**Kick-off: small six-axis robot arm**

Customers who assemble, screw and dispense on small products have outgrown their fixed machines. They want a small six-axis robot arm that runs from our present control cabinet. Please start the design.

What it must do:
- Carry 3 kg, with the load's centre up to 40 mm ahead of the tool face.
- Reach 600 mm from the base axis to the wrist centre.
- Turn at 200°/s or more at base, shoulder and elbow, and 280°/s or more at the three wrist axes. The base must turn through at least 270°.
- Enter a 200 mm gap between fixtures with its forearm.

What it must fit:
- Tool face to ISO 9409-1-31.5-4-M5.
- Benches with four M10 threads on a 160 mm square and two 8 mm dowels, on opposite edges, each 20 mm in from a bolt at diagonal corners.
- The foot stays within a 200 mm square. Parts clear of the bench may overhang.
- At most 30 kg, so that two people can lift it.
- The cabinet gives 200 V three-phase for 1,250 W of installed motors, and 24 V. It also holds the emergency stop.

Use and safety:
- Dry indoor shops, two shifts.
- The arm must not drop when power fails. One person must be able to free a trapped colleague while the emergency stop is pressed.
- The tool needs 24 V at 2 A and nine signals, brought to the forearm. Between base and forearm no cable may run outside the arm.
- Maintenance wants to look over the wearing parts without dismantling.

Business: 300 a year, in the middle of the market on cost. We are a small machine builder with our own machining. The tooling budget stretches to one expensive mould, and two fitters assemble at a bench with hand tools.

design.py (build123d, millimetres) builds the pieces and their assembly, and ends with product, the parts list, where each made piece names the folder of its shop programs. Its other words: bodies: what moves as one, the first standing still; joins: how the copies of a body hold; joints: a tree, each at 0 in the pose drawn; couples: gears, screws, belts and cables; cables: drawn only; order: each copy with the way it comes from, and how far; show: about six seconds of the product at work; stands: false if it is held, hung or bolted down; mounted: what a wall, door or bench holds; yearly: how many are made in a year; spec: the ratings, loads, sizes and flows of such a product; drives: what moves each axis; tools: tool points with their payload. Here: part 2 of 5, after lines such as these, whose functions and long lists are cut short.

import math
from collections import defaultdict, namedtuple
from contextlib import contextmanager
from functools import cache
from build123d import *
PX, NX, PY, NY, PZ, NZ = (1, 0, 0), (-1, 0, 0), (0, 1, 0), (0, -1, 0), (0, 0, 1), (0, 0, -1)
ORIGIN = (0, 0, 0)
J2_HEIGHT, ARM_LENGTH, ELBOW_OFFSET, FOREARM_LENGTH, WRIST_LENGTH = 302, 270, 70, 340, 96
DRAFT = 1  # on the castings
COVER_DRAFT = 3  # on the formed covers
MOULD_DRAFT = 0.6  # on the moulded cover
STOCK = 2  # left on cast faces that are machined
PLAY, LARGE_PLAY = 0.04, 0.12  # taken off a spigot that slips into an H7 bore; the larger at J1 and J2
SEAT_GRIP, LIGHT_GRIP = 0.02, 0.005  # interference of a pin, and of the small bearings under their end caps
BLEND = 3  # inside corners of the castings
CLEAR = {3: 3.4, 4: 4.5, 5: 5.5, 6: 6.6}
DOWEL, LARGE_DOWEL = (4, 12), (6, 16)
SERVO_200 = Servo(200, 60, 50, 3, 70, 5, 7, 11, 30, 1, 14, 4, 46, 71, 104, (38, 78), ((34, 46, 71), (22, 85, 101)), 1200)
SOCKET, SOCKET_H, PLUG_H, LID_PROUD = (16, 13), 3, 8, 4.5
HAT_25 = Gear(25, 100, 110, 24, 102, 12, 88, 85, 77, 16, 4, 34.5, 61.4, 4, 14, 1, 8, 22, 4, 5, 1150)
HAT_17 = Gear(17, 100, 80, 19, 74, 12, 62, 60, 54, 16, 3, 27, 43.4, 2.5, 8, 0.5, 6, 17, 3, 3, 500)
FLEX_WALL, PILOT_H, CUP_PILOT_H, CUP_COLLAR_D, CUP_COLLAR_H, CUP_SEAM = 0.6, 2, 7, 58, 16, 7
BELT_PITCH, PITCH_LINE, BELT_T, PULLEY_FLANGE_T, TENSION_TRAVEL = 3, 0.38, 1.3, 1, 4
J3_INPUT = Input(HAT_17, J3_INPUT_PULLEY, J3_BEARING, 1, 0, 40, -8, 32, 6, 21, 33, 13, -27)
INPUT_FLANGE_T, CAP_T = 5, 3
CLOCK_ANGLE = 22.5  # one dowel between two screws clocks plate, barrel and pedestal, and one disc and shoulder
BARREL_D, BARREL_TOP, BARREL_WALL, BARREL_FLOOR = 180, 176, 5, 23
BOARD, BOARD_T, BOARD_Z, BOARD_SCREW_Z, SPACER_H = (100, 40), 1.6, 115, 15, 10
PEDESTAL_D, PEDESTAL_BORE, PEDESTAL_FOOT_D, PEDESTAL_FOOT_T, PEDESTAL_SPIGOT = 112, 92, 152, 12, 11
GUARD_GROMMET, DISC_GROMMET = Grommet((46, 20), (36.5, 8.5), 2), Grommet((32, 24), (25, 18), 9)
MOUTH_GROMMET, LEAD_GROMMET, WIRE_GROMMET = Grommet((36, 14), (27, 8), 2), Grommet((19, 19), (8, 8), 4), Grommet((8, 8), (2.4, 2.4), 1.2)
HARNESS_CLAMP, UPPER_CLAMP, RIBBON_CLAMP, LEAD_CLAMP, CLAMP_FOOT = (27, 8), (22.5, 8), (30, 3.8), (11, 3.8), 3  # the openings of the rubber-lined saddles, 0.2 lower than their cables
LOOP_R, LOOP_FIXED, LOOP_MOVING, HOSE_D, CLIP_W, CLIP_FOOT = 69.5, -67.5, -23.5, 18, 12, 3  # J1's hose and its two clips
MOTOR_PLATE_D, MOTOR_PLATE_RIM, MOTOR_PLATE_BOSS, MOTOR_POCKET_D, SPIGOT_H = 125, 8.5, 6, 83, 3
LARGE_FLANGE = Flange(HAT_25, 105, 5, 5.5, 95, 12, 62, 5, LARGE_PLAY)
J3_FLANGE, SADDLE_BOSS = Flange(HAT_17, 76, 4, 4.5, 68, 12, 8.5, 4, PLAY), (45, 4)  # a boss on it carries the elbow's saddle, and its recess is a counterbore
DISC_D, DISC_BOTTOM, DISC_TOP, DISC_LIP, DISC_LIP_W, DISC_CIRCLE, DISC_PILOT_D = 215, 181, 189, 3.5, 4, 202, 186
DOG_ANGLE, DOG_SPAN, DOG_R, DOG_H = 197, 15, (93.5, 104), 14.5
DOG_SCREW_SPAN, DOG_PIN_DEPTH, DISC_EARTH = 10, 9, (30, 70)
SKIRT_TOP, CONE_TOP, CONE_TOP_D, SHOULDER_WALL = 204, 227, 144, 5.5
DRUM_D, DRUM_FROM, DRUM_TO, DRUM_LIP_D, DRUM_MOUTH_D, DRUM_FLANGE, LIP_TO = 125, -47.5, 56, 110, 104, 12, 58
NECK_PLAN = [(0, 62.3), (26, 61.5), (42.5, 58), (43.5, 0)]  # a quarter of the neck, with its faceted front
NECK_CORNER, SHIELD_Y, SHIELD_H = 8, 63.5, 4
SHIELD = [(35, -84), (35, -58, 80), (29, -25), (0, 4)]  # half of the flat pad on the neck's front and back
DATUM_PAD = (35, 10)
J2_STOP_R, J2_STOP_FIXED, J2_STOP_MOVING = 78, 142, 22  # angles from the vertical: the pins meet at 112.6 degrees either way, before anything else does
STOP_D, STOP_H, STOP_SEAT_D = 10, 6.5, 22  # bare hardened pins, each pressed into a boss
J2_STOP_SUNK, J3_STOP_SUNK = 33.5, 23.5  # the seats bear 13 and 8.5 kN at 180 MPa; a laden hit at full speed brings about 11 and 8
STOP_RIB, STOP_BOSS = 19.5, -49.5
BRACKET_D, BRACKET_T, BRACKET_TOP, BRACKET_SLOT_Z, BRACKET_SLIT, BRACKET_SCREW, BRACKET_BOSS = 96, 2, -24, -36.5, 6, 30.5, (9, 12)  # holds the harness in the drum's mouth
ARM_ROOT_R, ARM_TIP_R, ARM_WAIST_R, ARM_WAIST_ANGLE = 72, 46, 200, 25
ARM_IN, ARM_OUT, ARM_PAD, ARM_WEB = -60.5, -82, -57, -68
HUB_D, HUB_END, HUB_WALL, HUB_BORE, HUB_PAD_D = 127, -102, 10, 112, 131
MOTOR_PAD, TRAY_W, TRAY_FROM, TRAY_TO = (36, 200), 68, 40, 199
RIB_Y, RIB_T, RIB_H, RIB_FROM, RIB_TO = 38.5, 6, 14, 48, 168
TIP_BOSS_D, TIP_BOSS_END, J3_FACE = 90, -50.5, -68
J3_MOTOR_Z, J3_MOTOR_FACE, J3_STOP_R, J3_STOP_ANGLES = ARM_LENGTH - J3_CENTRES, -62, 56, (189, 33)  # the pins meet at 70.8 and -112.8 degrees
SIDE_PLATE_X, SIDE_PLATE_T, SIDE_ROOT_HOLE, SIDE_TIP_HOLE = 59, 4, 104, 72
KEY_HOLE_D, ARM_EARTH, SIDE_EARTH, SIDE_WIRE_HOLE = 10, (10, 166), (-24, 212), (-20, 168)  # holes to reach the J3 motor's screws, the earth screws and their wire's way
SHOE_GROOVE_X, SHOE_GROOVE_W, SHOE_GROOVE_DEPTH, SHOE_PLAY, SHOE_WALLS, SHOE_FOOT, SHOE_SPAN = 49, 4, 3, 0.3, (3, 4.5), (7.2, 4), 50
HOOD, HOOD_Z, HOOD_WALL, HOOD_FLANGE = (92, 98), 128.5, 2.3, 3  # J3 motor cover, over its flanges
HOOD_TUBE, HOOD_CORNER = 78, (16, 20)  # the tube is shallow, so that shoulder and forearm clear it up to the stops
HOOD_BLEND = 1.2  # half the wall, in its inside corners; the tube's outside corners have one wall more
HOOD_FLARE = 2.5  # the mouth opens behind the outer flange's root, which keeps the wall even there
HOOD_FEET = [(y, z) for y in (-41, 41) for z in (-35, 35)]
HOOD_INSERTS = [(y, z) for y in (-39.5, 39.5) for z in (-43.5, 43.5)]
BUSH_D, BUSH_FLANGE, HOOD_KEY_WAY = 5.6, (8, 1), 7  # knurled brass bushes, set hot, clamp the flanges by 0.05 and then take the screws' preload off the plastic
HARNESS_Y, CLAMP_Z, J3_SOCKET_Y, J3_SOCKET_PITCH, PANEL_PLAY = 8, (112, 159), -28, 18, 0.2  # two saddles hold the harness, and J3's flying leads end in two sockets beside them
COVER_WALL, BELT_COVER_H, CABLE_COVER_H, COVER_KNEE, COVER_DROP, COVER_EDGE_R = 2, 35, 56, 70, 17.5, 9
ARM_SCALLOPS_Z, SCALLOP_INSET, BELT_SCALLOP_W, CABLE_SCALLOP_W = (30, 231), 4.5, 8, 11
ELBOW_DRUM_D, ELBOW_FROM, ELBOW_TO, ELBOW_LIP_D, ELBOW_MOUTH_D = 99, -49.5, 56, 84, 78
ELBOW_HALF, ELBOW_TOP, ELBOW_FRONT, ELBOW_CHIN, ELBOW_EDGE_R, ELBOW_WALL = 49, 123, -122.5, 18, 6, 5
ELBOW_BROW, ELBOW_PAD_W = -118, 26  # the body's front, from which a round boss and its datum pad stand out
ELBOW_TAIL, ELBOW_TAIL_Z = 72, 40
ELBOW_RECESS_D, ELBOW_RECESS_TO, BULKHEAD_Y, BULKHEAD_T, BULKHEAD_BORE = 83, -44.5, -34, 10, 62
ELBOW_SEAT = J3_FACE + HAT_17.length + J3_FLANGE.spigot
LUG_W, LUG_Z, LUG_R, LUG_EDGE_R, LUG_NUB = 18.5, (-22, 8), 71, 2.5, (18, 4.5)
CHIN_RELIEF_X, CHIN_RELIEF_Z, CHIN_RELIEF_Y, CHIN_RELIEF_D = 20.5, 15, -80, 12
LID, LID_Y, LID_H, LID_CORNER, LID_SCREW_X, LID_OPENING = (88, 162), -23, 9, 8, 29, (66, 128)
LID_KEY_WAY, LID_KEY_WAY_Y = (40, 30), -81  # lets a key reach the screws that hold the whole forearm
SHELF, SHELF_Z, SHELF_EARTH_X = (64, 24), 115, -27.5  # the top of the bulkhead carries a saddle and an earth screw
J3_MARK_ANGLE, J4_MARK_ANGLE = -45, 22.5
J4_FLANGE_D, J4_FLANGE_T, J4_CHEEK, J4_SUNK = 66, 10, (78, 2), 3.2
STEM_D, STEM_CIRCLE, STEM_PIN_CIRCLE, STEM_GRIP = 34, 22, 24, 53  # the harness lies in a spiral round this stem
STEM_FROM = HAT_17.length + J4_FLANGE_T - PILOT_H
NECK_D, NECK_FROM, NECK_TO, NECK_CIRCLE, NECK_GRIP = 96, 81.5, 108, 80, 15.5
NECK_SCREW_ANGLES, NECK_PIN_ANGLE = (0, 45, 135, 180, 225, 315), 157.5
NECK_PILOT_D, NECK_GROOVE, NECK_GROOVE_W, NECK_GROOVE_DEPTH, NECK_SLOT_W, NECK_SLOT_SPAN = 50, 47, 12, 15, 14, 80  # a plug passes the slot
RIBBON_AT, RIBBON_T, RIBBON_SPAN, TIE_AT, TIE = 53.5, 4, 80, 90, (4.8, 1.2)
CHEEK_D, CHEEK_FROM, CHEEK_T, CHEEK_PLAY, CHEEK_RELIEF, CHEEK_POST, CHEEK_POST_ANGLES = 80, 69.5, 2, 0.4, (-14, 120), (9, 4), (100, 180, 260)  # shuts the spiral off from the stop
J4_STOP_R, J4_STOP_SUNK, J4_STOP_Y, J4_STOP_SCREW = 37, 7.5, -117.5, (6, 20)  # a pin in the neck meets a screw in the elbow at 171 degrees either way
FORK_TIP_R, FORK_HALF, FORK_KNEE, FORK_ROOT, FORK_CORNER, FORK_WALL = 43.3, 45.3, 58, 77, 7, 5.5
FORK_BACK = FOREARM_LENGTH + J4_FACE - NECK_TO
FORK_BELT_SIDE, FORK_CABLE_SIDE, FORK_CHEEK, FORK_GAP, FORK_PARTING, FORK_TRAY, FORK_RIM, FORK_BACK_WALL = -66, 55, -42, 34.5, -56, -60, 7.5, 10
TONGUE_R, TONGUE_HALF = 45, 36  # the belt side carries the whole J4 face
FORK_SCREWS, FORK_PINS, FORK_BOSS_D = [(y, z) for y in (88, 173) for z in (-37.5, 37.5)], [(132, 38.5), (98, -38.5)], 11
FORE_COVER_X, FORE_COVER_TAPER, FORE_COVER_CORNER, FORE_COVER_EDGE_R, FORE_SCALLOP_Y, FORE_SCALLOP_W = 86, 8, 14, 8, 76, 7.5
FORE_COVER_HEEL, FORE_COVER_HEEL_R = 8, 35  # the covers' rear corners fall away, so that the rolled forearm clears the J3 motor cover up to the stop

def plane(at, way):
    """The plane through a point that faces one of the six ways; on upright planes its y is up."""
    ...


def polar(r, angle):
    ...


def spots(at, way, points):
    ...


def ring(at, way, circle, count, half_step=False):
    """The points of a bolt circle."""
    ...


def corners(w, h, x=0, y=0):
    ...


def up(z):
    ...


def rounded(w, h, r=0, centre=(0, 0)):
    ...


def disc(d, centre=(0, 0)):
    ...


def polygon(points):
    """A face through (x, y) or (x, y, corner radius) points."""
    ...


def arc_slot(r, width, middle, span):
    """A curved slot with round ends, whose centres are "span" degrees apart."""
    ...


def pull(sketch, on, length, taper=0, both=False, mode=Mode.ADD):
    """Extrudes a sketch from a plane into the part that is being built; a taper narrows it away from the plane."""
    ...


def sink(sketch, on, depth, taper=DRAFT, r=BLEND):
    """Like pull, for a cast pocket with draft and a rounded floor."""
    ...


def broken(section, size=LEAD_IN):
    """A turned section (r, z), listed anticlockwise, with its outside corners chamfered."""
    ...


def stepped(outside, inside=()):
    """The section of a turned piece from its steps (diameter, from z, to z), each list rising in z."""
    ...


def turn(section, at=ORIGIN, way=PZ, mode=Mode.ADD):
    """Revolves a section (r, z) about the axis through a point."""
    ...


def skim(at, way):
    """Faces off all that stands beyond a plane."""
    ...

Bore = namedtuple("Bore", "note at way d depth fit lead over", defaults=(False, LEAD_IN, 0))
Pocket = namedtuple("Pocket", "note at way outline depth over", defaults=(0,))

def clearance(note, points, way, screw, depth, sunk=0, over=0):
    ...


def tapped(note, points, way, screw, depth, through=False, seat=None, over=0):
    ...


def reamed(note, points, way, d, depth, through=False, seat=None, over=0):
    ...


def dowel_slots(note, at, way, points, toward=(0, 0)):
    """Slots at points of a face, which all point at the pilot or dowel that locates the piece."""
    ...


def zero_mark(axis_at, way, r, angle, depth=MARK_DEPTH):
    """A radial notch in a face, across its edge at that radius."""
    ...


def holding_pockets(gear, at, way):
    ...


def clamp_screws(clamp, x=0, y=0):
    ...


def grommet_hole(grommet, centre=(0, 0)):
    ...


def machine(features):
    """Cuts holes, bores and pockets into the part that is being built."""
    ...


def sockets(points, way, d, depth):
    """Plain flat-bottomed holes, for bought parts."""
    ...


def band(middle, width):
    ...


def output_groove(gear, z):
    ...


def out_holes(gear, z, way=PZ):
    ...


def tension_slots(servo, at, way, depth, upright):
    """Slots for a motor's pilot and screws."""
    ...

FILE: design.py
# ================================================================ Turntable and shoulder
DISC_T = DISC_TOP - DISC_BOTTOM
DISC_SECTION = stepped([(BARREL_D, -DISC_LIP, 0), (DISC_D, 0, DISC_T), (DISC_PILOT_D - LARGE_PLAY, DISC_T, DISC_T + PILOT_H)],
                       [(BARREL_D - 2 * DISC_LIP_W, -DISC_LIP, 0), (HAT_25.out_d, 0, DISC_T), (DISC_PILOT_D - 10, DISC_T, DISC_T + PILOT_H)])
DOG_PIN = (sum(DOG_R) / 2, 0)
DOG_SCREWS = [polar(DOG_PIN[0], s * DOG_SCREW_SPAN / 2) for s in (-1, 1)]
SHOULDER_PIN = polar(DISC_CIRCLE / 2, CLOCK_ANGLE)
DISC_WORK = [
    Pocket("harness slot", (LOOP_R, 0, DISC_T), PZ, grommet_hole(DISC_GROMMET).rotate(Axis.Z, 90), DISC_T),
    tapped("output flange screws", ring(up(DISC_T), PZ, LARGE_FLANGE.circle, LARGE_FLANGE.screws), PZ, 4, DISC_T, True),
    tapped("hose clip and earth screws", spots(up(DISC_T), PZ, [polar(LOOP_R, LOOP_MOVING), DISC_EARTH]), PZ, 4, DISC_T, True),
    clearance("dog screws", [Vector(x, y, DISC_T).rotate(Axis.Z, DOG_ANGLE) for x, y in DOG_SCREWS], PZ, 4, DISC_T, sunk=4.2),
    reamed("dog pin", [Vector(*DOG_PIN, DISC_T).rotate(Axis.Z, DOG_ANGLE)], PZ, LARGE_DOWEL[0], DISC_T, True),
    reamed("clocking pin", [Vector(*SHOULDER_PIN, DISC_T)], PZ, DOWEL[0] - SEAT_GRIP, DISC_T, True),
    clearance("shoulder screws", ring(ORIGIN, NZ, DISC_CIRCLE, 8), NZ, 4, DISC_T, sunk=4),
    zero_mark(up(-DISC_LIP), NZ, (BARREL_D - DISC_LIP_W) / 2, 180),
]


def make_turntable_disc():
    with BuildPart() as plate:
        turn(DISC_SECTION)
        machine(DISC_WORK)
    return plate.part


def dog_outline():
    with BuildSketch() as outline:
        Circle(DOG_R[1])
        Circle(DOG_R[0], mode=Mode.SUBTRACT)
        add(polygon([(0, 0), polar(150, -DOG_SPAN / 2), polar(150, DOG_SPAN / 2)]), mode=Mode.INTERSECT)
        fillet(outline.vertices(), 1)
    return outline.sketch


DOG_WORK = [tapped("dog screws", spots(up(DOG_H), PZ, DOG_SCREWS), PZ, 4, 10),
            reamed("dog pin", [Vector(*DOG_PIN, DOG_H)], PZ, LARGE_DOWEL[0] - SEAT_GRIP, DOG_PIN_DEPTH)]


def make_stop_dog():
    """Meets the buffer at both ends of J1's travel; its origin is on that axis."""
    with BuildPart() as dog:
        extrude(dog_outline(), amount=DOG_H)
        machine(DOG_WORK)
    return dog.part


# The shoulder's origin is on J2
SKIRT_BOTTOM_Z, SKIRT_TOP_Z, CONE_TOP_Z = (z - J2_HEIGHT for z in (DISC_TOP, SKIRT_TOP, CONE_TOP))
SHOULDER_STOPS = [Vector(STOP_BOSS, *polar(J2_STOP_R, 90 + s * J2_STOP_FIXED)) for s in (-1, 1)]
BRACKET_SCREWS, BRACKET_SEAT = [(s * BRACKET_SCREW, -BRACKET_SCREW) for s in (-1, 1)], LIP_TO - SPACER_H


def neck_plan():
    quarter = [NECK_PLAN[0], NECK_PLAN[1], (*NECK_PLAN[2], NECK_CORNER), NECK_PLAN[3]]
    half = quarter + [(p[0], -p[1], *p[2:]) for p in quarter[-2::-1]]
    return polygon(half + [(-p[0], *p[1:]) for p in half[-2:0:-1]])


@cache
def shoulder_blank():
    """Skirt, neck and drum, parted on y = 0."""
    rim, low, slope = DISC_D / 2, SKIRT_BOTTOM_Z - 4, (DISC_D - CONE_TOP_D) / 2 / (CONE_TOP - SKIRT_TOP)
    with BuildPart() as blank:
        turn([(0, low - 2), (rim, low - 2), (rim, SKIRT_TOP_Z), (CONE_TOP_D / 2 - 3 * slope, CONE_TOP_Z + 3), (0, CONE_TOP_Z + 3)])
        pull(rounded(240, CONE_TOP_Z + 0.6 - low, 0, (0, (CONE_TOP_Z + 0.6 + low) / 2)), Plane.XZ, 120, DRAFT, True, Mode.INTERSECT)
        pull(rounded(DISC_D + 2, DATUM_PAD[1], 1, (0, SKIRT_TOP_Z - DATUM_PAD[1] / 2 - 0.5)), Plane.XZ, DATUM_PAD[0] / 2, DRAFT, True)
        pull(neck_plan(), Plane.XY, CONE_TOP_Z - 3)
        side, foot = NECK_PLAN[2][0], CONE_TOP_Z - 0.4
        for s in (-1, 1):
            blend = [(side - 2, foot - 1), (side + 8, foot - 1), (side + 8, foot), (side, foot, 2 * BLEND), (side, foot + 8), (side - 2, foot + 8)]
            pull(polygon([(s * p[0], *p[1:]) for p in blend]), Plane.XZ, NECK_PLAN[2][1] - NECK_CORNER - 2, both=True)
        for way in (PY, NY):
            pull(polygon(SHIELD + [(-p[0], *p[1:]) for p in SHIELD[-2::-1]]), plane(ORIGIN, way).offset(SHIELD_Y - SHIELD_H), SHIELD_H, 30)
        with BuildPart():  # the blends at the shields' feet
            toe = foot - 0.2
            blend = [(SHIELD_Y - 0.5, toe - 1), (SHIELD_Y + 8, toe - 1), (SHIELD_Y + 8, toe), (SHIELD_Y, toe, 2 * BLEND), (SHIELD_Y, toe + 8), (SHIELD_Y - 0.5, toe + 8)]
            for s in (-1, 1):
                pull(polygon([(s * p[0], *p[1:]) for p in blend]), Plane.YZ, SHIELD[0][0], both=True)
            pull(disc(CONE_TOP_D - 2), Plane.XY, SKIRT_TOP_Z, mode=Mode.INTERSECT)
        with BuildPart():
            turn([(0, -60), (DRUM_D / 2, -60), (DRUM_D / 2, 70), (0, 70)], way=PX)
            pull(rounded(LIP_TO - DRUM_FROM + 6, 140, 0, ((LIP_TO + DRUM_FROM) / 2, 0)), Plane.XZ, 70, DRAFT, True, Mode.INTERSECT)
            pull(rounded(20, 1.6, 0.8, (DRUM_FROM, 0)), Plane.XZ.offset(DRUM_D / 2 + 0.5), -1.2, 20, mode=Mode.SUBTRACT)  # J2's zero mark
        with BuildPart():
            stop = SHOULDER_STOPS[0]
            pull(rounded(22, STOP_RIB + 1.7, 0, (STOP_BOSS + 8.5, stop.Z)), Plane.XZ, abs(stop.Y) + STOP_RIB / 2, DRAFT, True)
            fillet(edges().filter_by(Axis.X).filter_by(lambda e: abs(e.center().Y) > 1), STOP_RIB / 2 - 0.5)
    return blank.part


@cache
def shoulder_room():
    """Inside."""
    foot, inside, wall = DISC_PILOT_D / 2 - STOCK, DRUM_D / 2 - SHOULDER_WALL, SHOULDER_WALL
    seat, mouth = PEDESTAL_BORE / 2 - STOCK, DRUM_MOUTH_D / 2 - STOCK
    with BuildPart() as room:
        turn([(0, SKIRT_BOTTOM_Z - 30), (foot, SKIRT_BOTTOM_Z - 30), (foot, SKIRT_TOP_Z + 3.5, 4), (CONE_TOP_D / 2 - 1.5, CONE_TOP_Z - wall, 6), (0, CONE_TOP_Z - wall)])
        pull(rounded(2 * (NECK_PLAN[2][0] - wall), 2 * (NECK_PLAN[1][1] - wall), 16), Plane.XY.offset(CONE_TOP_Z - 10), -CONE_TOP_Z - 12)
        flange = DRUM_FROM + DRUM_FLANGE
        turn([(0, DRUM_FROM - 30), (seat, DRUM_FROM - 30), (seat, flange), (inside, flange, 2.5), (inside, BRACKET_SEAT - 7), (mouth, BRACKET_SEAT - 2), (mouth, LIP_TO + 30), (0, LIP_TO + 30)], way=PX)
        for stop in SHOULDER_STOPS:
            pull(disc(STOP_SEAT_D, (stop.Y, stop.Z)), Plane.YZ.offset(STOP_BOSS), J2_STOP_SUNK + 6, mode=Mode.SUBTRACT)
        for y, z in BRACKET_SCREWS:
            boss = rounded(BRACKET_BOSS[0] + 16, BRACKET_BOSS[0], BRACKET_BOSS[0], (math.hypot(y, z) + 8, 0))
            pull(boss.rotate(Axis.Z, math.degrees(math.atan2(z, y))), Plane.YZ.offset(BRACKET_SEAT + STOCK), -BRACKET_BOSS[1] - STOCK, mode=Mode.SUBTRACT)
    return room.part


def lip(d):
    """What is milled away round a lip of that diameter."""
    return band(d + 12, 12)


def shoe_groove(mouth_d):
    return Bore("groove for the slide shoes", (SHOE_GROOVE_X, 0, 0), NX, mouth_d + 2 * SHOE_GROOVE_DEPTH, SHOE_GROOVE_W, lead=0)


SHOULDER_WORK = [
    Bore("disc pilot", up(SKIRT_BOTTOM_Z), NZ, DISC_PILOT_D, PILOT_H + 1, True),
    tapped("disc screws", ring(up(SKIRT_BOTTOM_Z), NZ, DISC_CIRCLE, 8), NZ, 4, 9),
    reamed("clocking pin", [Vector(*SHOULDER_PIN, SKIRT_BOTTOM_Z)], NZ, DOWEL[0], DOWEL[1] / 2 + 1),
    Pocket("stop bosses", (STOP_BOSS, 0, 0), NX, rounded(170, 147), 0, 3),
    Bore("motor plate face", (STOP_BOSS, 0, 0), NX, MOTOR_PLATE_D + 3, DRUM_FROM - STOP_BOSS, lead=0),
    Pocket("lip face", (LIP_TO, 0, 0), PX, rounded(170, 147), 0, 3.5),
    Bore("motor plate pilot", (DRUM_FROM, 0, 0), NX, PEDESTAL_BORE, DRUM_FLANGE + 0.5, True),
    tapped("reducer screws", ring((DRUM_FROM, 0, 0), NX, HAT_25.ring_circle, HAT_25.ring_screws, True), NX, 4, DRUM_FLANGE, True),
    holding_pockets(HAT_25, (DRUM_FROM, 0, 0), NX),
    reamed("stop pins", SHOULDER_STOPS, NX, STOP_D - SEAT_GRIP, J2_STOP_SUNK),
    Bore("mouth", (LIP_TO, 0, 0), PX, DRUM_MOUTH_D, LIP_TO - BRACKET_SEAT),
    shoe_groove(DRUM_MOUTH_D),
    tapped("bracket spacers", spots((BRACKET_SEAT, 0, 0), PX, BRACKET_SCREWS), PX, 3, 9),
    Pocket("dust lip", (LIP_TO, 0, 0), PX, lip(DRUM_LIP_D), LIP_TO - DRUM_TO),
]


def make_shoulder():
    with BuildPart() as shoulder:
        add(shoulder_blank())
        add(shoulder_room(), mode=Mode.SUBTRACT)
        skim(up(SKIRT_BOTTOM_Z), NZ)
        machine(SHOULDER_WORK)
    return shoulder.part


def make_harness_bracket():
    """Holds the harness in the drum's mouth, clear of the slide shoes that turn round it. The cables go in by its slit."""
    with BuildPart() as bracket:
        with BuildSketch() as outline:
            Circle(BRACKET_D / 2)
            add(rounded(BRACKET_D, BRACKET_D, 0, (0, BRACKET_TOP - BRACKET_D / 2)), mode=Mode.INTERSECT)
            fillet(outline.vertices(), 2)
            add(grommet_hole(MOUTH_GROMMET, (0, BRACKET_SLOT_Z)), mode=Mode.SUBTRACT)
            add(rounded(BRACKET_SLIT, MOUTH_GROMMET.hole[1], 0, (0, BRACKET_TOP)), mode=Mode.SUBTRACT)
            fillet([v for v in outline.vertices() if abs(v.X) < BRACKET_SLIT], 1)
            with Locations(*BRACKET_SCREWS):
                Circle(CLEAR[3] / 2, mode=Mode.SUBTRACT)
        extrude(amount=BRACKET_T)
    return bracket.part


# ================================================================ Lower arm; its origin is on J2
WAIST = Vector(polar(ARM_ROOT_R + ARM_WAIST_R, ARM_WAIST_ANGLE))
FLANK_ANGLE = math.degrees(math.acos((ARM_TIP_R + ARM_WAIST_R) / math.hypot(WAIST.X, ARM_LENGTH - WAIST.Y)) - math.atan2(ARM_LENGTH - WAIST.Y, WAIST.X))


def arm_outline(inset=0):
    """Root circle, hollow waist, straight flank and tip circle, all tangent."""
    def waist(angle):
        return WAIST - Vector(polar(ARM_WAIST_R + inset, angle))
    root, tip = ARM_ROOT_R - inset, Vector(0, ARM_LENGTH) + polar(ARM_TIP_R - inset, FLANK_ANGLE)
    side = [waist(ARM_WAIST_ANGLE), waist((ARM_WAIST_ANGLE + FLANK_ANGLE) / 2), waist(FLANK_ANGLE), tip]
    other = [Vector(-p.X, p.Y) for p in side]
    with BuildSketch() as outline:
        with BuildLine():
            ThreePointArc(other[0], (0, -root), side[0])
            ThreePointArc(*side[:3])
            Line(*side[2:])
            ThreePointArc(side[3], (0, ARM_LENGTH + ARM_TIP_R - inset), other[3])
            Line(other[3], other[2])
            ThreePointArc(*other[2::-1])
        make_face()
    return outline.sketch


def arm_scallops():
    """The cover screws (across, along, the way their scallop opens)."""
    low, high = ARM_SCALLOPS_Z
    on_waist = WAIST.X - math.sqrt((ARM_WAIST_R + SCALLOP_INSET) ** 2 - (WAIST.Y - low) ** 2)
    on_flank = ARM_TIP_R - SCALLOP_INSET + (ARM_LENGTH - high) * math.tan(math.radians(FLANK_ANGLE))
    return [(0, SCALLOP_INSET - ARM_ROOT_R, 270)] + [(s * y, z, 90 - (90 - lean) * s) for y, z, lean in ((on_waist, low, ARM_WAIST_ANGLE), (on_flank, high, FLANK_ANGLE)) for s in (-1, 1)]


ARM_COVER_SCREWS = [p[:2] for p in arm_scallops()]
ARM_STOPS = [Vector(ARM_PAD, *polar(J2_STOP_R, 90 + s * J2_STOP_MOVING)) for s in (-1, 1)] + [Vector(ARM_PAD, 0, ARM_LENGTH - J3_STOP_R)]
HUB_FLOOR, TIP_FLOOR, ARM_SEAT_DEPTH = HUB_END + HUB_WALL, J3_FACE - INPUT_FLANGE_T, J2_STOP_SUNK + 0.5


@cache
def arm_blank():
    """Parted on its inner face."""
    inner, pad = Plane.YZ.offset(ARM_IN), ARM_PAD + STOCK - ARM_IN
    with BuildPart() as blank:
        pull(arm_outline(), inner, ARM_OUT - ARM_IN, DRAFT)
        sink(rounded(TRAY_W, TRAY_TO - TRAY_FROM, 8, (0, (TRAY_TO + TRAY_FROM) / 2)), Plane.YZ.offset(ARM_OUT), ARM_WEB - 1.5 - ARM_OUT, 2)
        for stop in ARM_STOPS[:2]:  # bosses for the stop pins
            pull(rounded(STOP_SEAT_D, 2 * STOP_SEAT_D, STOP_SEAT_D, (stop.Y, stop.Z - STOP_SEAT_D / 2 + 1)), Plane.YZ.offset(ARM_WEB), ARM_PAD - ARM_SEAT_DEPTH - ARM_WEB, 2)
        pull(disc(HUB_D + 1.2), Plane.YZ.offset(ARM_WEB), HUB_END - STOCK - ARM_WEB, DRAFT)
        for screw in ARM_COVER_SCREWS[:3]:  # room for the cover's scallops
            pull(disc(17, screw), Plane.YZ.offset(HUB_END - STOCK), ARM_OUT - HUB_END + STOCK, 2.5, mode=Mode.SUBTRACT)
        for s in (-1, 1):
            with BuildPart():
                pull(rounded(RIB_T, RIB_TO - RIB_FROM + 6, 2, (s * RIB_Y, (RIB_TO + RIB_FROM - 6) / 2)), Plane.YZ.offset(ARM_OUT + 1), -RIB_H - 1, 2)
                wedge = [(ARM_OUT - RIB_H - 1, RIB_FROM - 8), (ARM_OUT + 0.5, RIB_TO + 4), (ARM_OUT - RIB_H - 1, RIB_TO + 4)]
                pull(polygon(wedge), Plane.XZ, 60, both=True, mode=Mode.SUBTRACT)
        pull(disc(HUB_PAD_D), inner, pad, 5)
        pull(disc(6, (-HUB_PAD_D / 2, 0)), inner, pad, 3)  # J2's zero mark
        pull(rounded(HOOD[0] + 2, MOTOR_PAD[1] - MOTOR_PAD[0], 6, (0, sum(MOTOR_PAD) / 2)), inner, pad, 5)
        pull(rounded(STOP_SEAT_D, 2 * STOP_SEAT_D, 0, (0, ARM_LENGTH - J3_STOP_R)), inner, pad, 5)
        pull(disc(TIP_BOSS_D + 0.4, (0, ARM_LENGTH)), inner, TIP_BOSS_END + STOCK - ARM_IN, 2)
    return blank.part


@cache
def arm_rooms():
    """The two cored reducer seats."""
    with BuildPart() as rooms:
        for z, seat, floor, bore, far in ((0, HUB_BORE, HUB_FLOOR, HAT_25.out_d, HUB_END), (ARM_LENGTH, HAT_17.od, TIP_FLOOR, J3_INPUT.hub_d, ARM_OUT)):
            r, hole = seat / 2 - STOCK, bore / 2 - STOCK
            turn([(0, far - 18), (hole - 1.5, far - 18), (hole, far - STOCK), (hole, floor + STOCK), (r, floor + STOCK, 2), (r, -46), (r - 1.5, -28), (0, -28)], (0, 0, z), PX)
    return rooms.part


ARM_WORK = [
    Pocket("pads", (ARM_PAD, 0, 0), PX, rounded(170, ARM_LENGTH + 50, 0, (0, (ARM_LENGTH - 50) / 2 - TIP_BOSS_D / 2 - 3)), 0, STOCK + 1),
    Bore("J2 reducer room", (ARM_PAD, 0, 0), PX, HUB_BORE, ARM_PAD - HUB_FLOOR),
    Bore("J3 reducer room", (TIP_BOSS_END, 0, ARM_LENGTH), PX, HAT_17.od + 0.6, TIP_BOSS_END - TIP_FLOOR),
    Bore("J2 output pilot", (HUB_FLOOR, 0, 0), PX, HAT_25.out_d, HUB_WALL, True),
    Bore("J3 flange pilot", (TIP_FLOOR, 0, ARM_LENGTH), PX, J3_INPUT.hub_d, TIP_FLOOR - ARM_OUT, True),
    Pocket("motor seat", (ARM_PAD, 0, J3_MOTOR_Z), PX, rounded(SERVO_200.frame + 2, SERVO_200.frame + 2 + TENSION_TRAVEL, 7), ARM_PAD - J3_MOTOR_FACE),
    tapped("J3 reducer screws", ring((TIP_FLOOR, 0, ARM_LENGTH), PX, HAT_17.ring_circle, HAT_17.ring_screws, True), PX, 3, TIP_FLOOR - ARM_OUT, True),
    tapped("motor cover screws", spots((ARM_PAD, 0, HOOD_Z), PX, HOOD_FEET), PX, 4, 10.5),
    tapped("earth screw", [Vector(ARM_PAD, *ARM_EARTH)], PX, 4, 6),
    holding_pockets(HAT_17, (TIP_FLOOR, 0, ARM_LENGTH), PX),
    reamed("J2 stop pins", ARM_STOPS[:2], PX, STOP_D - SEAT_GRIP, ARM_SEAT_DEPTH, True),
    reamed("J3 stop pin", ARM_STOPS[2:], PX, STOP_D - SEAT_GRIP, ARM_PAD - ARM_OUT, True),
    zero_mark((TIP_BOSS_END, 0, ARM_LENGTH), PX, TIP_BOSS_D / 2, J3_MARK_ANGLE),
    Pocket("nut plate seat", (ARM_WEB, 0, J3_MOTOR_Z), NX, rounded(SERVO_200.frame + 4, SERVO_200.frame + 4 + TENSION_TRAVEL, 7), 0, 3),
    *tension_slots(SERVO_200, (ARM_WEB, 0, J3_MOTOR_Z), NX, J3_MOTOR_FACE - ARM_WEB, True),
    tapped("output flange screws", ring((HUB_END, 0, 0), NX, LARGE_FLANGE.circle, LARGE_FLANGE.screws), NX, 4, HUB_WALL, True),
    tapped("cover screws", spots((ARM_OUT, 0, 0), NX, ARM_COVER_SCREWS), NX, 3, 7),
]


def make_lower_arm():
    with BuildPart() as arm:
        add(arm_blank())
        add(arm_rooms(), mode=Mode.SUBTRACT)
        skim((HUB_END, 0, 0), NX)
        skim((TIP_BOSS_END, 0, 0), PX)
        machine(ARM_WORK)
    return arm.part


Shoe = namedtuple("Shoe", "z hole mouth wall")
J2_SHOE, J3_SHOE = Shoe(0, SIDE_ROOT_HOLE, DRUM_MOUTH_D, SHOE_WALLS[0]), Shoe(ARM_LENGTH, SIDE_TIP_HOLE, ELBOW_MOUTH_D, SHOE_WALLS[1])


def shoe_screws(shoe):
    return [polar(shoe.hole / 2 + 4, s * 0.3 * SHOE_SPAN) for s in (-1, 1)]


def shoe_reach(shoe):
    return shoe.mouth / 2 + SHOE_GROOVE_DEPTH - SHOE_PLAY


def slide_shoe(shoe):
    """Its foot lies on the side plate, at z = 0."""
    hole, rib = shoe.hole / 2, SHOE_GROOVE_X + SHOE_PLAY - SIDE_PLATE_X - SIDE_PLATE_T
    inner, web, rib_top = hole - shoe.wall, hole - SHOE_PLAY, rib + SHOE_GROOVE_W - 2 * SHOE_PLAY
    with BuildPart() as slider:
        turn(broken([(inner, rib), (shoe_reach(shoe), rib), (shoe_reach(shoe), rib_top), (web, rib_top), (web, 0), (hole + SHOE_FOOT[0], 0), (hole + SHOE_FOOT[0], SHOE_FOOT[1]), (inner, SHOE_FOOT[1])]))
        pull(polygon([(0, 0), polar(shoe.hole, -SHOE_SPAN / 2), polar(shoe.hole, SHOE_SPAN / 2)]), Plane.XY, rib, both=True, mode=Mode.INTERSECT)
        sockets(spots(up(SHOE_FOOT[1]), PZ, shoe_screws(shoe)), PZ, CLEAR[3], SHOE_FOOT[1])
    return slider.part


def make_j2_slide_shoe():
    return slide_shoe(J2_SHOE)


def make_j3_slide_shoe():
    return slide_shoe(J3_SHOE)


# The upper saddle holds two cables less, and has its far side in line with the lower one's
SIDE_CLAMPS = [("Harness clamp", HARNESS_CLAMP, (HARNESS_Y, CLAMP_Z[0])), ("Upper clamp", UPPER_CLAMP, (HARNESS_Y + (HARNESS_CLAMP[0] - UPPER_CLAMP[0]) / 2, CLAMP_Z[1]))]
J3_SOCKETS = [(J3_SOCKET_Y, J3_MOTOR_Z + s * J3_SOCKET_PITCH / 2) for s in (1, -1)]
SIDE_PLATE_WORK = [tapped("cover screws", spots(up(SIDE_PLATE_T), PZ, ARM_COVER_SCREWS), PZ, 3, SIDE_PLATE_T, True),
                   tapped("clamp screws", spots(up(SIDE_PLATE_T), PZ, [p for _, opening, at in SIDE_CLAMPS for p in clamp_screws(opening, *at)]), PZ, 3, SIDE_PLATE_T, True),
                   tapped("shoe screws", [Vector(s * y, shoe.z + z, SIDE_PLATE_T) for shoe in (J2_SHOE, J3_SHOE) for s in (-1, 1) for y, z in shoe_screws(shoe)], PZ, 3, SIDE_PLATE_T, True),
                   tapped("earth screw", [Vector(*SIDE_EARTH, SIDE_PLATE_T)], PZ, 4, SIDE_PLATE_T, True)]

def make_side_plate():
    """The lower arm's thin side, which carries the harness."""
    with BuildPart() as plate:
        with BuildSketch():
            add(arm_outline())
            for y, z, d in ((0, 0, SIDE_ROOT_HOLE), (0, ARM_LENGTH, SIDE_TIP_HOLE), (*SIDE_WIRE_HOLE, WIRE_GROMMET.hole[0]), *[(y, HOOD_Z + z, CLEAR[4]) for y, z in HOOD_INSERTS]):
                with Locations((y, z)):
                    Circle(d / 2, mode=Mode.SUBTRACT)
            with Locations((0, J3_MOTOR_Z)), PolarLocations(SERVO_200.circle / 2, 4, 45):
                Circle(KEY_HOLE_D / 2, mode=Mode.SUBTRACT)
            with Locations(*J3_SOCKETS):
                RectangleRounded(SOCKET[0] + PANEL_PLAY, SOCKET[1] + PANEL_PLAY, 2, mode=Mode.SUBTRACT)
        extrude(amount=SIDE_PLATE_T)
        machine(SIDE_PLATE_WORK)
    return plate.part


HOOD_LENGTH = SIDE_PLATE_X - ARM_PAD


def hood_section(r, inset=0, flare=0):
    w, h, (dw, dh) = HOOD_TUBE / 2 - inset + flare, HOOD[1] / 2 - inset, (c - 0.6 * inset for c in HOOD_CORNER)
    side = [(w - dw, -h), (w, dh - h), (w, h - dh), (w - dw, h)]
    return polygon([(s * x, s * y, r) for s in (1, -1) for x, y in side])


@cache
def hood_outside():
    """Drafted for two slides, one from each side."""
    with BuildPart() as hood:
        extrude(rounded(*HOOD, 4), amount=HOOD_LENGTH)
        with BuildPart(mode=Mode.SUBTRACT) as gap:  # what lies round the tube, between the flanges
            for s in (-1, 1):
                pull(rounded(2 * HOOD[1], HOOD_LENGTH - 2 * HOOD_FLANGE, 0, (0, HOOD_LENGTH / 2)), Plane.YZ.offset(s * HOOD[0] / 2), -s * HOOD[0] / 3, MOULD_DRAFT)
            extrude(hood_section(HOOD_BLEND + HOOD_WALL), amount=HOOD_LENGTH, mode=Mode.SUBTRACT)
            roots = [e for e in gap.edges() if e.length < HOOD_TUBE and abs(e.tangent_at().Z) < 0.1 and abs(e.center().Y) < HOOD[1] / 2 + 1]
            fillet(roots, HOOD_BLEND)
        for y, z in HOOD_FEET:  # notches in the outer flange let a key reach the inner one's screws
            pull(rounded(HOOD_KEY_WAY + 10, HOOD_KEY_WAY, HOOD_KEY_WAY, (y + math.copysign(5, y), z)), Plane.XY.offset(HOOD_LENGTH), -2 * HOOD_FLANGE, mode=Mode.SUBTRACT)
        pull(rounded(HOOD[1] - 0.02, 3 * HOOD_LENGTH), Plane.YZ, HOOD[0], MOULD_DRAFT, True, Mode.INTERSECT)
    return hood.part


@cache
def hood_room():
    taper = math.tan(math.radians(MOULD_DRAFT))
    with BuildPart() as room:
        stations = ((0, 0), (HOOD_LENGTH - HOOD_FLARE, 0), (HOOD_LENGTH, HOOD_FLARE))
        loft([Pos(up(z)) * hood_section(HOOD_BLEND, HOOD_WALL + (HOOD_LENGTH - z) * taper, flare) for z, flare in stations], ruled=True)
    return room.part


def hood_holes():
    with BuildPart() as pins:
        for points, z in ((HOOD_FEET, 0), (HOOD_INSERTS, HOOD_LENGTH - HOOD_FLANGE - 0.2)):
            for point in points:
                pull(disc(BUSH_D, point), Plane.XY.offset(z), HOOD_FLANGE + 0.2)
    return pins.part


def make_j3_motor_cover():
    """A clear eight-sided tube with a flange at each end, which also holds the side plate's middle."""
    with BuildPart() as hood:
        add(hood_outside())
        add([hood_room(), hood_holes()], mode=Mode.SUBTRACT)
    return hood.part


# ================================================================ Clear formed covers; each stands on its rim at z = 0
Cover = namedtuple("Cover", "body outline scallops width height")


def scalloped(cover, inset):
    """A cover's outside (inset 0) or the room under it, with a scallop at each screw."""
    top = cover.height + 1
    width = cover.width + 2 * inset + 2 * (top - COVER_WALL) * math.tan(math.radians(COVER_DRAFT))
    with BuildPart() as scallops:
        for x, y, angle in cover.scallops:
            pull(rounded(width + 20, width, width / 2, (10, 0)), Plane((x, y, top), x_dir=(*polar(1, angle), 0), z_dir=PZ), -top - 1, COVER_DRAFT)
    with BuildPart() as shape:
        add(cover.body(inset))
        add(scallops.part, mode=Mode.SUBTRACT)
        if not inset:
            cut = [f for f in shape.faces() if scallops.part.distance_to(f.position_at(0.5, 0.5)) < 0.001 and 0.04 < f.normal_at().Z < 0.06]
            rims = [e for e in ShapeList(cut).edges() if e.center().Z > 0.01 and sum(e in f.edges() for f in cut) == 1]
            fillet(rims, 1.2 * COVER_WALL)
            with BuildPart():  # the ledges that the screws hold
                extrude(cover.outline(0.3), amount=COVER_WALL)
                chamfer(edges().group_by(Axis.Z)[-1], 0.9)
    return shape.part


def cover_work(cover):
    return [clearance("cover screws", [Vector(x, y, COVER_WALL) for x, y, _ in cover.scallops], PZ, 3, COVER_WALL)]


def formed(cover):
    with BuildPart() as shell:
        add(scalloped(cover, 0))
        add(scalloped(cover, COVER_WALL), mode=Mode.SUBTRACT)
        machine(cover_work(cover))
    return shell.part


def arm_cover(height, scallop):
    def body(inset):
        top, end = height - inset, ARM_LENGTH + ARM_TIP_R
        with BuildPart() as dome:
            extrude(arm_outline(inset), amount=height + 1, taper=COVER_DRAFT)
            crown = [(-90, -5), (end + 12, -5), (end + 12, top - COVER_DROP - 0.85), (COVER_KNEE, top, 200), (-90, top)]
            pull(polygon(crown), Plane.YZ, 90, both=True, mode=Mode.INTERSECT)
            roof = dome.faces().filter_by(lambda f: f.normal_at().Z > 0.9)
            fillet([e for e in roof.edges() if abs(e.center().X) > 1 or not 0 < e.center().Y < ARM_LENGTH], COVER_EDGE_R - inset)
        return dome.part
    return Cover(body, arm_outline, arm_scallops(), scallop, height)


BELT_COVER, CABLE_COVER = arm_cover(BELT_COVER_H, BELT_SCALLOP_W), arm_cover(CABLE_COVER_H, CABLE_SCALLOP_W)


def make_arm_belt_cover():
    return formed(BELT_COVER)


def make_arm_cable_cover():
    return formed(CABLE_COVER)


def lid_outline(inset=0):
    return rounded(LID[0] - 2 * inset, LID[1] - 2 * inset, LID_CORNER + 2 - inset)


def lid_body(inset):
    with BuildPart() as dome:
        extrude(lid_outline(inset), amount=LID_H - inset, taper=8)
        fillet(dome.edges().group_by(Axis.Z)[-1], LID_CORNER - 0.5 - inset)
    return dome.part


ELBOW_COVER = Cover(lid_body, lid_outline, [(x, y, math.copysign(90, y)) for x, y in corners(2 * LID_SCREW_X, LID[1] - 2 * SCALLOP_INSET)], BELT_SCALLOP_W, LID_H)


def make_elbow_cover():
    return formed(ELBOW_COVER)


def fork_outline(inset=0, rear=FORK_BACK, corner=FORK_CORNER):
    """Side view of the forearm (y, z): a round tip and a slight taper up to the straight body."""
    half, r = FORK_HALF - inset, FORK_TIP_R - inset
    lean = math.degrees(math.atan2(FORK_HALF - FORK_TIP_R, FORK_KNEE))
    with BuildSketch() as outline:
        with BuildLine():
            nose = ThreePointArc(polar(r, 90 + lean), (-r, 0), polar(r, 270 - lean))
            Polyline(nose @ 1, (FORK_KNEE, -half), (rear - inset, -half), (rear - inset, half), (FORK_KNEE, half), nose @ 0)
        make_face()
        fillet(outline.vertices().group_by(Axis.X)[-1], corner)
        fillet([v for v in outline.vertices() if abs(v.X - FORK_KNEE) < 0.01], 300 - inset)
    return outline.sketch


FORE_SCALLOPS = [(4.3 - FORK_TIP_R, 0, 180)] + [(y, s * z, s * angle) for y, z, angle in ((FORE_SCALLOP_Y, FORK_HALF - 4.3, 90), (FORK_BACK - 7.5, FORK_HALF - 7.5, 45)) for s in (-1, 1)]
FORE_COVER_SCREWS = [p[:2] for p in FORE_SCALLOPS]


def fore_cover(height):
    def outline(inset=0):
        return fork_outline(inset + 0.3, corner=FORE_COVER_CORNER - inset / 2)

    def body(inset):
        crown = fork_outline(inset + FORE_COVER_TAPER, FORK_BACK - FORE_COVER_HEEL - inset / 4, FORE_COVER_HEEL_R)
        with BuildPart() as dome:
            loft([outline(inset), Pos(up(height)) * crown], ruled=True)
            skim(up(height - inset), PZ)
            fillet(dome.faces().sort_by(Axis.Z)[-1].edges(), FORE_COVER_EDGE_R - inset)
        return dome.part
    return Cover(body, outline, FORE_SCALLOPS, FORE_SCALLOP_W, height)


FORE_BELT_COVER, FORE_CABLE_COVER = fore_cover(FORE_COVER_X + FORK_BELT_SIDE), fore_cover(FORE_COVER_X - FORK_CABLE_SIDE)


def make_forearm_belt_cover():
    return formed(FORE_BELT_COVER)


def make_forearm_cable_cover():
    return formed(FORE_CABLE_COVER)


# ================================================================ Elbow; its origin is on J3
ELBOW_STOPS = [Vector(ELBOW_FROM, *polar(J3_STOP_R, angle)) for angle in J3_STOP_ANGLES]
FRONT_STOP, REAR_STOP = (polar(J3_STOP_R, angle) for angle in J3_STOP_ANGLES)
CHAMBER_FRONT, SHELF_Y = ELBOW_BROW + ELBOW_WALL, BULKHEAD_Y + BULKHEAD_T / 2


def lug_outline():
    return polygon([(-30, LUG_Z[0] - 4), (-LUG_R + 4, LUG_Z[0] + 4, 6), (-LUG_R - 1, LUG_Z[1] + 6, 3), (-30, LUG_Z[1] + 6)])


@cache
def elbow_blank():
    """Drum and body, parted on x = 0."""
    front, top = ELBOW_FRONT - STOCK, ELBOW_TOP + STOCK
    side = [(-30, -0.5), (30, -30), (ELBOW_TAIL, ELBOW_TAIL_Z - 14, 36), (ELBOW_TAIL, top, 12), (ELBOW_BROW, top, 8), (ELBOW_BROW, ELBOW_CHIN - 0.5, 8)]
    with BuildPart() as blank:
        with BuildPart():
            pull(polygon(side), Plane.YZ, ELBOW_HALF, DRAFT, True)
            fillet([e for f in faces().filter_by(Plane.YZ) for e in f.edges() if e.center().Z > 0 or e.center().Y > 35], ELBOW_EDGE_R)
        with BuildPart():  # the round boss toward the neck, and the datum pad on it
            r, half, root = NECK_D / 2, ELBOW_PAD_W / 2, ELBOW_BROW + ELBOW_EDGE_R + 3
            turn([(0, front - 2), (r, front - 2), (r, ELBOW_FRONT + 1), (r + 0.7, ELBOW_BROW), (r + 0.7, root), (0, root)], up(ELBOW_OFFSET), PY)
            pull(polygon([(-half - 18, ELBOW_TOP - 18), (half + 18, ELBOW_TOP - 18), (half - 3, ELBOW_TOP + 3), (3 - half, ELBOW_TOP + 3)]), Plane.XZ.offset(-root), root - front + 2)
            pull(rounded(40, top, 0, (front + 20, top / 2)), Plane.YZ, ELBOW_HALF + 1, DRAFT, True, Mode.INTERSECT)
        pull(disc(ELBOW_DRUM_D), Plane.YZ, ELBOW_FROM - 2 * STOCK, DRAFT)
        pull(disc(ELBOW_DRUM_D), Plane.YZ, LIP_TO + STOCK, DRAFT)
        with BuildPart():  # the front stop's lug, and the nub in which its pin ends
            pull(lug_outline(), Plane.YZ.offset(ELBOW_FROM + LUG_W), -LUG_W - 2 * STOCK, DRAFT)
            fillet(faces().sort_by(Axis.X)[-1].edges(), LUG_EDGE_R)
            pull(disc(LUG_NUB[0], FRONT_STOP), Plane.YZ.offset(ELBOW_FROM + LUG_W), LUG_NUB[1], 5)
        pull(disc(STOP_SEAT_D, REAR_STOP), Plane.YZ, ELBOW_FROM - 2 * STOCK, DRAFT)
    return blank.part


@cache
def elbow_room():
    """The motor room, the drum and the chamber for the harness's spiral round the J4 sleeve."""
    wall, front = ELBOW_WALL + 0.5, CHAMBER_FRONT
    side = [(-30, wall), (26, -25), (ELBOW_TAIL - wall, ELBOW_TAIL_Z - 12, 30), (ELBOW_TAIL - wall, ELBOW_TOP - ELBOW_WALL, 7), (front, ELBOW_TOP - ELBOW_WALL, 4), (front, ELBOW_CHIN + 3, 4)]
    seat, inside, mouth = ELBOW_SEAT + STOCK, ELBOW_DRUM_D / 2 - wall, ELBOW_MOUTH_D / 2 - STOCK
    with BuildPart() as room:
        pull(polygon(side), Plane.YZ, ELBOW_HALF - ELBOW_WALL, both=True)
        fillet([e for f in room.faces().filter_by(Plane.YZ) for e in f.edges() if e.center().Z > 10], 3)
        turn([(0, seat), (inside, seat), (inside, SHOE_GROOVE_X - 3), (0, SHOE_GROOVE_X - 3)], way=PX)
        pull(disc(2 * inside + 4), Plane.YZ.offset(seat), -20, mode=Mode.SUBTRACT)
        pull(disc(STOP_SEAT_D + 2, REAR_STOP), Plane.YZ.offset(ELBOW_FROM), J3_STOP_SUNK + 5.5, mode=Mode.SUBTRACT)
        pull(rounded(110, 110, 0, (0, ELBOW_OFFSET + 10)), plane((0, BULKHEAD_Y - STOCK, 0), PY), BULKHEAD_T + STOCK, mode=Mode.SUBTRACT)
        for s in (-1, 1):
            pull(disc(CHIN_RELIEF_D + 8, (s * CHIN_RELIEF_X, CHIN_RELIEF_Z)), plane((0, CHIN_RELIEF_Y + 14, 0), NY), 50, mode=Mode.SUBTRACT)
        bore, recess = HAT_17.out_d / 2 - STOCK, ELBOW_RECESS_D / 2 - STOCK
        turn([(0, ELBOW_FROM - 24), (recess - 2, ELBOW_FROM - 24), (recess, ELBOW_FROM - 2 * STOCK), (recess, ELBOW_RECESS_TO - STOCK), (bore, ELBOW_RECESS_TO - STOCK), (bore, seat), (mouth + 3, seat),
              (mouth + 3, ELBOW_TO - 12), (mouth, ELBOW_TO - 9), (mouth, LIP_TO + STOCK), (mouth - 2, LIP_TO + 24), (0, LIP_TO + 24)], way=PX)
        pull(disc(BULKHEAD_BORE - 2 * STOCK, (0, ELBOW_OFFSET)), plane((0, BULKHEAD_Y + 15, 0), NY), 25)
        pull(disc(HAT_17.od - 3, (0, ELBOW_OFFSET)), plane((0, front + 5, 0), NY), 45)
        pull(rounded(*LID_OPENING, 10, (0, LID_Y)) + rounded(*LID_KEY_WAY, 8, (0, LID_KEY_WAY_Y)), Plane.XY.offset(ELBOW_TOP - ELBOW_WALL - 1), 30)
    return room.part


ELBOW_WORK = [
    Bore("room for the reducer screws", (ELBOW_FROM, 0, 0), NX, ELBOW_RECESS_D, ELBOW_RECESS_TO - ELBOW_FROM),
    Bore("J3 output pilot", (ELBOW_RECESS_TO, 0, 0), NX, HAT_17.out_d, ELBOW_SEAT - ELBOW_RECESS_TO, True),
    tapped("output flange screws", ring((ELBOW_RECESS_TO, 0, 0), NX, J3_FLANGE.circle, J3_FLANGE.screws), NX, 3, ELBOW_SEAT - ELBOW_RECESS_TO, True),
    reamed("front stop pin", ELBOW_STOPS[:1], NX, STOP_D - SEAT_GRIP, LUG_W + LUG_NUB[1], True),
    reamed("rear stop pin", ELBOW_STOPS[1:], NX, STOP_D - SEAT_GRIP, J3_STOP_SUNK),
    zero_mark((ELBOW_FROM, 0, 0), NX, ELBOW_DRUM_D / 2 - 1, 180 - J3_MARK_ANGLE),
    Bore("output flange seat", (ELBOW_SEAT + STOCK, 0, 0), PX, J3_FLANGE.d + 1, STOCK, lead=0, over=0.5),
    Pocket("dust lip", (LIP_TO, 0, 0), PX, lip(ELBOW_LIP_D), LIP_TO - ELBOW_TO),
    Bore("mouth", (LIP_TO, 0, 0), PX, ELBOW_MOUTH_D, LIP_TO - ELBOW_TO + 12),
    shoe_groove(ELBOW_MOUTH_D),
    Bore("way in for the J4 drive", (0, ELBOW_FRONT, ELBOW_OFFSET), NY, HAT_17.od + 1.6, CHAMBER_FRONT - ELBOW_FRONT + 1),
    zero_mark((0, ELBOW_FRONT, ELBOW_OFFSET), NY, NECK_D / 2, J4_MARK_ANGLE),
    Bore("J4 flange seat", (0, BULKHEAD_Y - STOCK, ELBOW_OFFSET), NY, HAT_17.od + 1, STOCK, lead=0, over=0.5),
    Bore("J4 flange pilot", (0, BULKHEAD_Y, ELBOW_OFFSET), NY, BULKHEAD_BORE, BULKHEAD_T + 0.5, True),
    tapped("J4 reducer screws", ring((0, BULKHEAD_Y, ELBOW_OFFSET), NY, HAT_17.ring_circle, HAT_17.ring_screws, True), NY, 3, BULKHEAD_T, True),
    holding_pockets(HAT_17, (0, BULKHEAD_Y, ELBOW_OFFSET), NY),
    Pocket("shelf", (0, SHELF_Y, SHELF_Z), PZ, rounded(*SHELF, 4.5), 0, STOCK + 1),
    tapped("saddle screws", spots((0, SHELF_Y, SHELF_Z), PZ, clamp_screws(RIBBON_CLAMP)), PZ, 3, 6),
    tapped("earth screw", [Vector(SHELF_EARTH_X, SHELF_Y, SHELF_Z)], PZ, 4, 6),
    tapped("J4 stop screw", [Vector(0, J4_STOP_Y, ELBOW_TOP)], PZ, J4_STOP_SCREW[0], ELBOW_TOP - ELBOW_OFFSET - HAT_17.od / 2, True),
    tapped("dress clamp screws", [Vector(s * CHIN_RELIEF_X, CHIN_RELIEF_Y, CHIN_RELIEF_Z) for s in (-1, 1)], NY, 5, 8, seat=(CHIN_RELIEF_D, 0), over=CHIN_RELIEF_Y - ELBOW_FRONT),
    tapped("cover screws", [Vector(x, LID_Y + y, ELBOW_TOP) for x, y, _ in ELBOW_COVER.scallops], PZ, 3, ELBOW_WALL, True),
]


def make_elbow():
    with BuildPart() as elbow:
        add(elbow_blank())
        add(elbow_room(), mode=Mode.SUBTRACT)
        for at, way in (((ELBOW_FROM, 0, 0), NX), ((LIP_TO, 0, 0), PX), ((0, ELBOW_FRONT, 0), NY), (up(ELBOW_TOP), PZ)):
            skim(at, way)
        machine(ELBOW_WORK)
    return elbow.part


# ================================================================ J4 output; z = 0 is the reducer's mounting face
J4_FLANGE_TOP = HAT_17.length + J4_FLANGE_T
J4_OUTPUT_SECTION = stepped([(J4_FLANGE_D, HAT_17.length - PILOT_H, J4_FLANGE_TOP - J4_CHEEK[1]), (J4_CHEEK[0], J4_FLANGE_TOP - J4_CHEEK[1], J4_FLANGE_TOP)],
                            [(HAT_17.out_d, HAT_17.length - PILOT_H, HAT_17.length), (0, HAT_17.length, STEM_FROM), (STEM_D, STEM_FROM, J4_FLANGE_TOP)])
J4_OUTPUT_WORK = [output_groove(HAT_17, HAT_17.length),
                  reamed("sleeve pins", ring(up(STEM_FROM), PZ, STEM_PIN_CIRCLE, 2), PZ, 4 - SEAT_GRIP, STEM_FROM - HAT_17.length, True),
                  clearance("reducer screws", out_holes(HAT_17, J4_FLANGE_TOP), PZ, 3, J4_FLANGE_T, sunk=J4_SUNK),
                  tapped("sleeve screws", ring(up(STEM_FROM), PZ, STEM_CIRCLE, 4, True), PZ, 5, STEM_FROM - HAT_17.length, True)]


def make_j4_output_flange():
    """Its face, with the screws sunk, is one cheek of the harness's spiral."""
    with BuildPart() as flange:
        turn(J4_OUTPUT_SECTION)
        machine(J4_OUTPUT_WORK)
    return flange.part


NECK_SCREWS, NECK_PIN = [polar(NECK_CIRCLE / 2, angle) for angle in NECK_SCREW_ANGLES], polar(NECK_CIRCLE / 2, NECK_PIN_ANGLE)
NECK_END, GROOVE_FLOOR = NECK_TO + SPIGOT_H, NECK_FROM + NECK_GROOVE_DEPTH
CHEEK_SCREWS = [polar(NECK_GROOVE / 2 + 1, angle) for angle in CHEEK_POST_ANGLES]
SLEEVE_SECTION = stepped([(STEM_D - PLAY, STEM_FROM, NECK_FROM), (NECK_D, NECK_FROM, NECK_TO), (NECK_PILOT_D - PLAY, NECK_TO, NECK_END)])
SLEEVE_WORK = [
    dowel_slots("slot for the fork's pin", up(NECK_TO), PZ, [NECK_PIN]),
    clearance("fork screws", spots(up(NECK_FROM), NZ, NECK_SCREWS), NZ, 4, NECK_TO - NECK_FROM, sunk=NECK_TO - NECK_FROM - NECK_GRIP),
    clearance("stem screws", ring(up(STEM_FROM), NZ, STEM_CIRCLE, 4, True), NZ, 5, STEM_GRIP),
    clearance("seats of the stem screws", ring(up(NECK_END), PZ, STEM_CIRCLE, 4, True), PZ, 5, NECK_END - STEM_FROM, sunk=NECK_END - STEM_FROM - STEM_GRIP),
    dowel_slots("slots for the stem pins", up(STEM_FROM), NZ, [(s * STEM_PIN_CIRCLE / 2, 0) for s in (-1, 1)]),
    reamed("stop pin", [Vector(0, -J4_STOP_R, NECK_FROM)], NZ, LARGE_DOWEL[0] - SEAT_GRIP, J4_STOP_SUNK),
    Pocket("harness groove", up(NECK_FROM), NZ, band(NECK_GROOVE, NECK_GROOVE_W), NECK_GROOVE_DEPTH),
    Pocket("harness slot", up(NECK_END), PZ, arc_slot((NECK_GROOVE - NECK_GROOVE_W + NECK_SLOT_W) / 2, NECK_SLOT_W, 0, NECK_SLOT_SPAN), NECK_END - GROOVE_FLOOR + 0.5),
    tapped("cheek screws", spots(up(GROOVE_FLOOR), PZ, CHEEK_SCREWS), NZ, 3, 7),
    zero_mark(up(NECK_FROM), NZ, NECK_D / 2, -J4_MARK_ANGLE),
]


def make_j4_sleeve():
    """The forearm's neck."""
    with BuildPart() as sleeve:
        turn(SLEEVE_SECTION)
        machine(SLEEVE_WORK)
    return sleeve.part


CHEEK_WORK = [clearance("cheek screws", spots(up(CHEEK_FROM), PZ, CHEEK_SCREWS), NZ, 3, GROOVE_FLOOR - CHEEK_FROM, sunk=GROOVE_FLOOR - CHEEK_FROM - CHEEK_POST[1])]


def make_j4_cable_cheek():
    """The spiral's front cheek. It turns with the stem, and with its skirt keeps every cable from the stop's pin and screw."""
    pilot, wall = NECK_GROOVE + NECK_GROOVE_W - CHEEK_PLAY, Plane.XY.offset(CHEEK_FROM)
    with BuildPart() as cheek:
        turn(stepped([(CHEEK_D, CHEEK_FROM, CHEEK_FROM + CHEEK_T), (pilot, CHEEK_FROM + CHEEK_T, NECK_FROM + SPIGOT_H)],
                     [(STEM_D + CHEEK_PLAY, CHEEK_FROM, CHEEK_FROM + CHEEK_T), (pilot - 2 * CHEEK_T, CHEEK_FROM + CHEEK_T, NECK_FROM + SPIGOT_H)]))
        pull(arc_slot((STEM_D + RIBBON_T) / 2, 2 * RIBBON_T, *CHEEK_RELIEF), wall, CHEEK_T, mode=Mode.SUBTRACT)  # the ribbon's way along the stem
        for screw in CHEEK_SCREWS:
            pull(disc(CHEEK_POST[0], screw), wall, GROOVE_FLOOR - CHEEK_FROM)
        machine(CHEEK_WORK)
    return cheek.part


# ================================================================ Forearm; its origin is on J5
ROOM_BACK = FORK_BACK - FORK_BACK_WALL


def fork_body(rear):
    return rounded(rear - FORK_ROOT, 2 * FORK_HALF, FORK_CORNER, ((rear + FORK_ROOT) / 2, 0))


def root_blend(cheek, inward):
    """The round between a cheek and the body, seen from above (x, y)."""
    y, x = FORK_ROOT + 0.4, cheek + inward * (BLEND + 0.1)
    return polygon([(cheek - inward, y + 1), (cheek - inward, y - BLEND - 0.1), (cheek, y - BLEND - 0.1), (cheek, y, BLEND), (x, y), (x, y + 1)])


def fork_room_outline():
    """The J5 motor's room at the seam, with the bosses for the joining screws and pins."""
    front, half = FORK_ROOT + FORK_WALL + 1, FORK_HALF - FORK_WALL - 0.8
    edge = FORK_SCREWS[1][1] - FORK_BOSS_D / 2
    near, far = FORK_PINS[1][0] + FORK_BOSS_D / 2, FORK_SCREWS[2][0] - FORK_BOSS_D / 2 + 2
    pin = FORK_PINS[0][0]
    return polygon([(front, -edge, 4), (near, -edge, 3), (near + 2, -half, 3), (far + 2, -half, 3), (far + 3, -edge, 2), (ROOM_BACK, -edge, 3), (ROOM_BACK, edge, 3), (far, edge, 3), (far - 4, half, 3),
                    (pin + 9, half, 3), (pin + 4, edge + 1, 3), (pin - 4, edge + 1, 3), (pin - 9, half, 3), (near - 6, half, 3), (near - 10, edge, 3), (front, edge, 4)])


def tongue(grow=0):
    """The tongue of the J4 face, seen along the forearm (x, z)."""
    with BuildSketch() as outline:
        Circle(TONGUE_R + grow)
        half = TONGUE_HALF + grow
        add(polygon([(-5, -half - 0.1), (60, -half + 1.1), (60, half - 1.1), (-5, half + 0.1)]), mode=Mode.INTERSECT)
    return outline.sketch
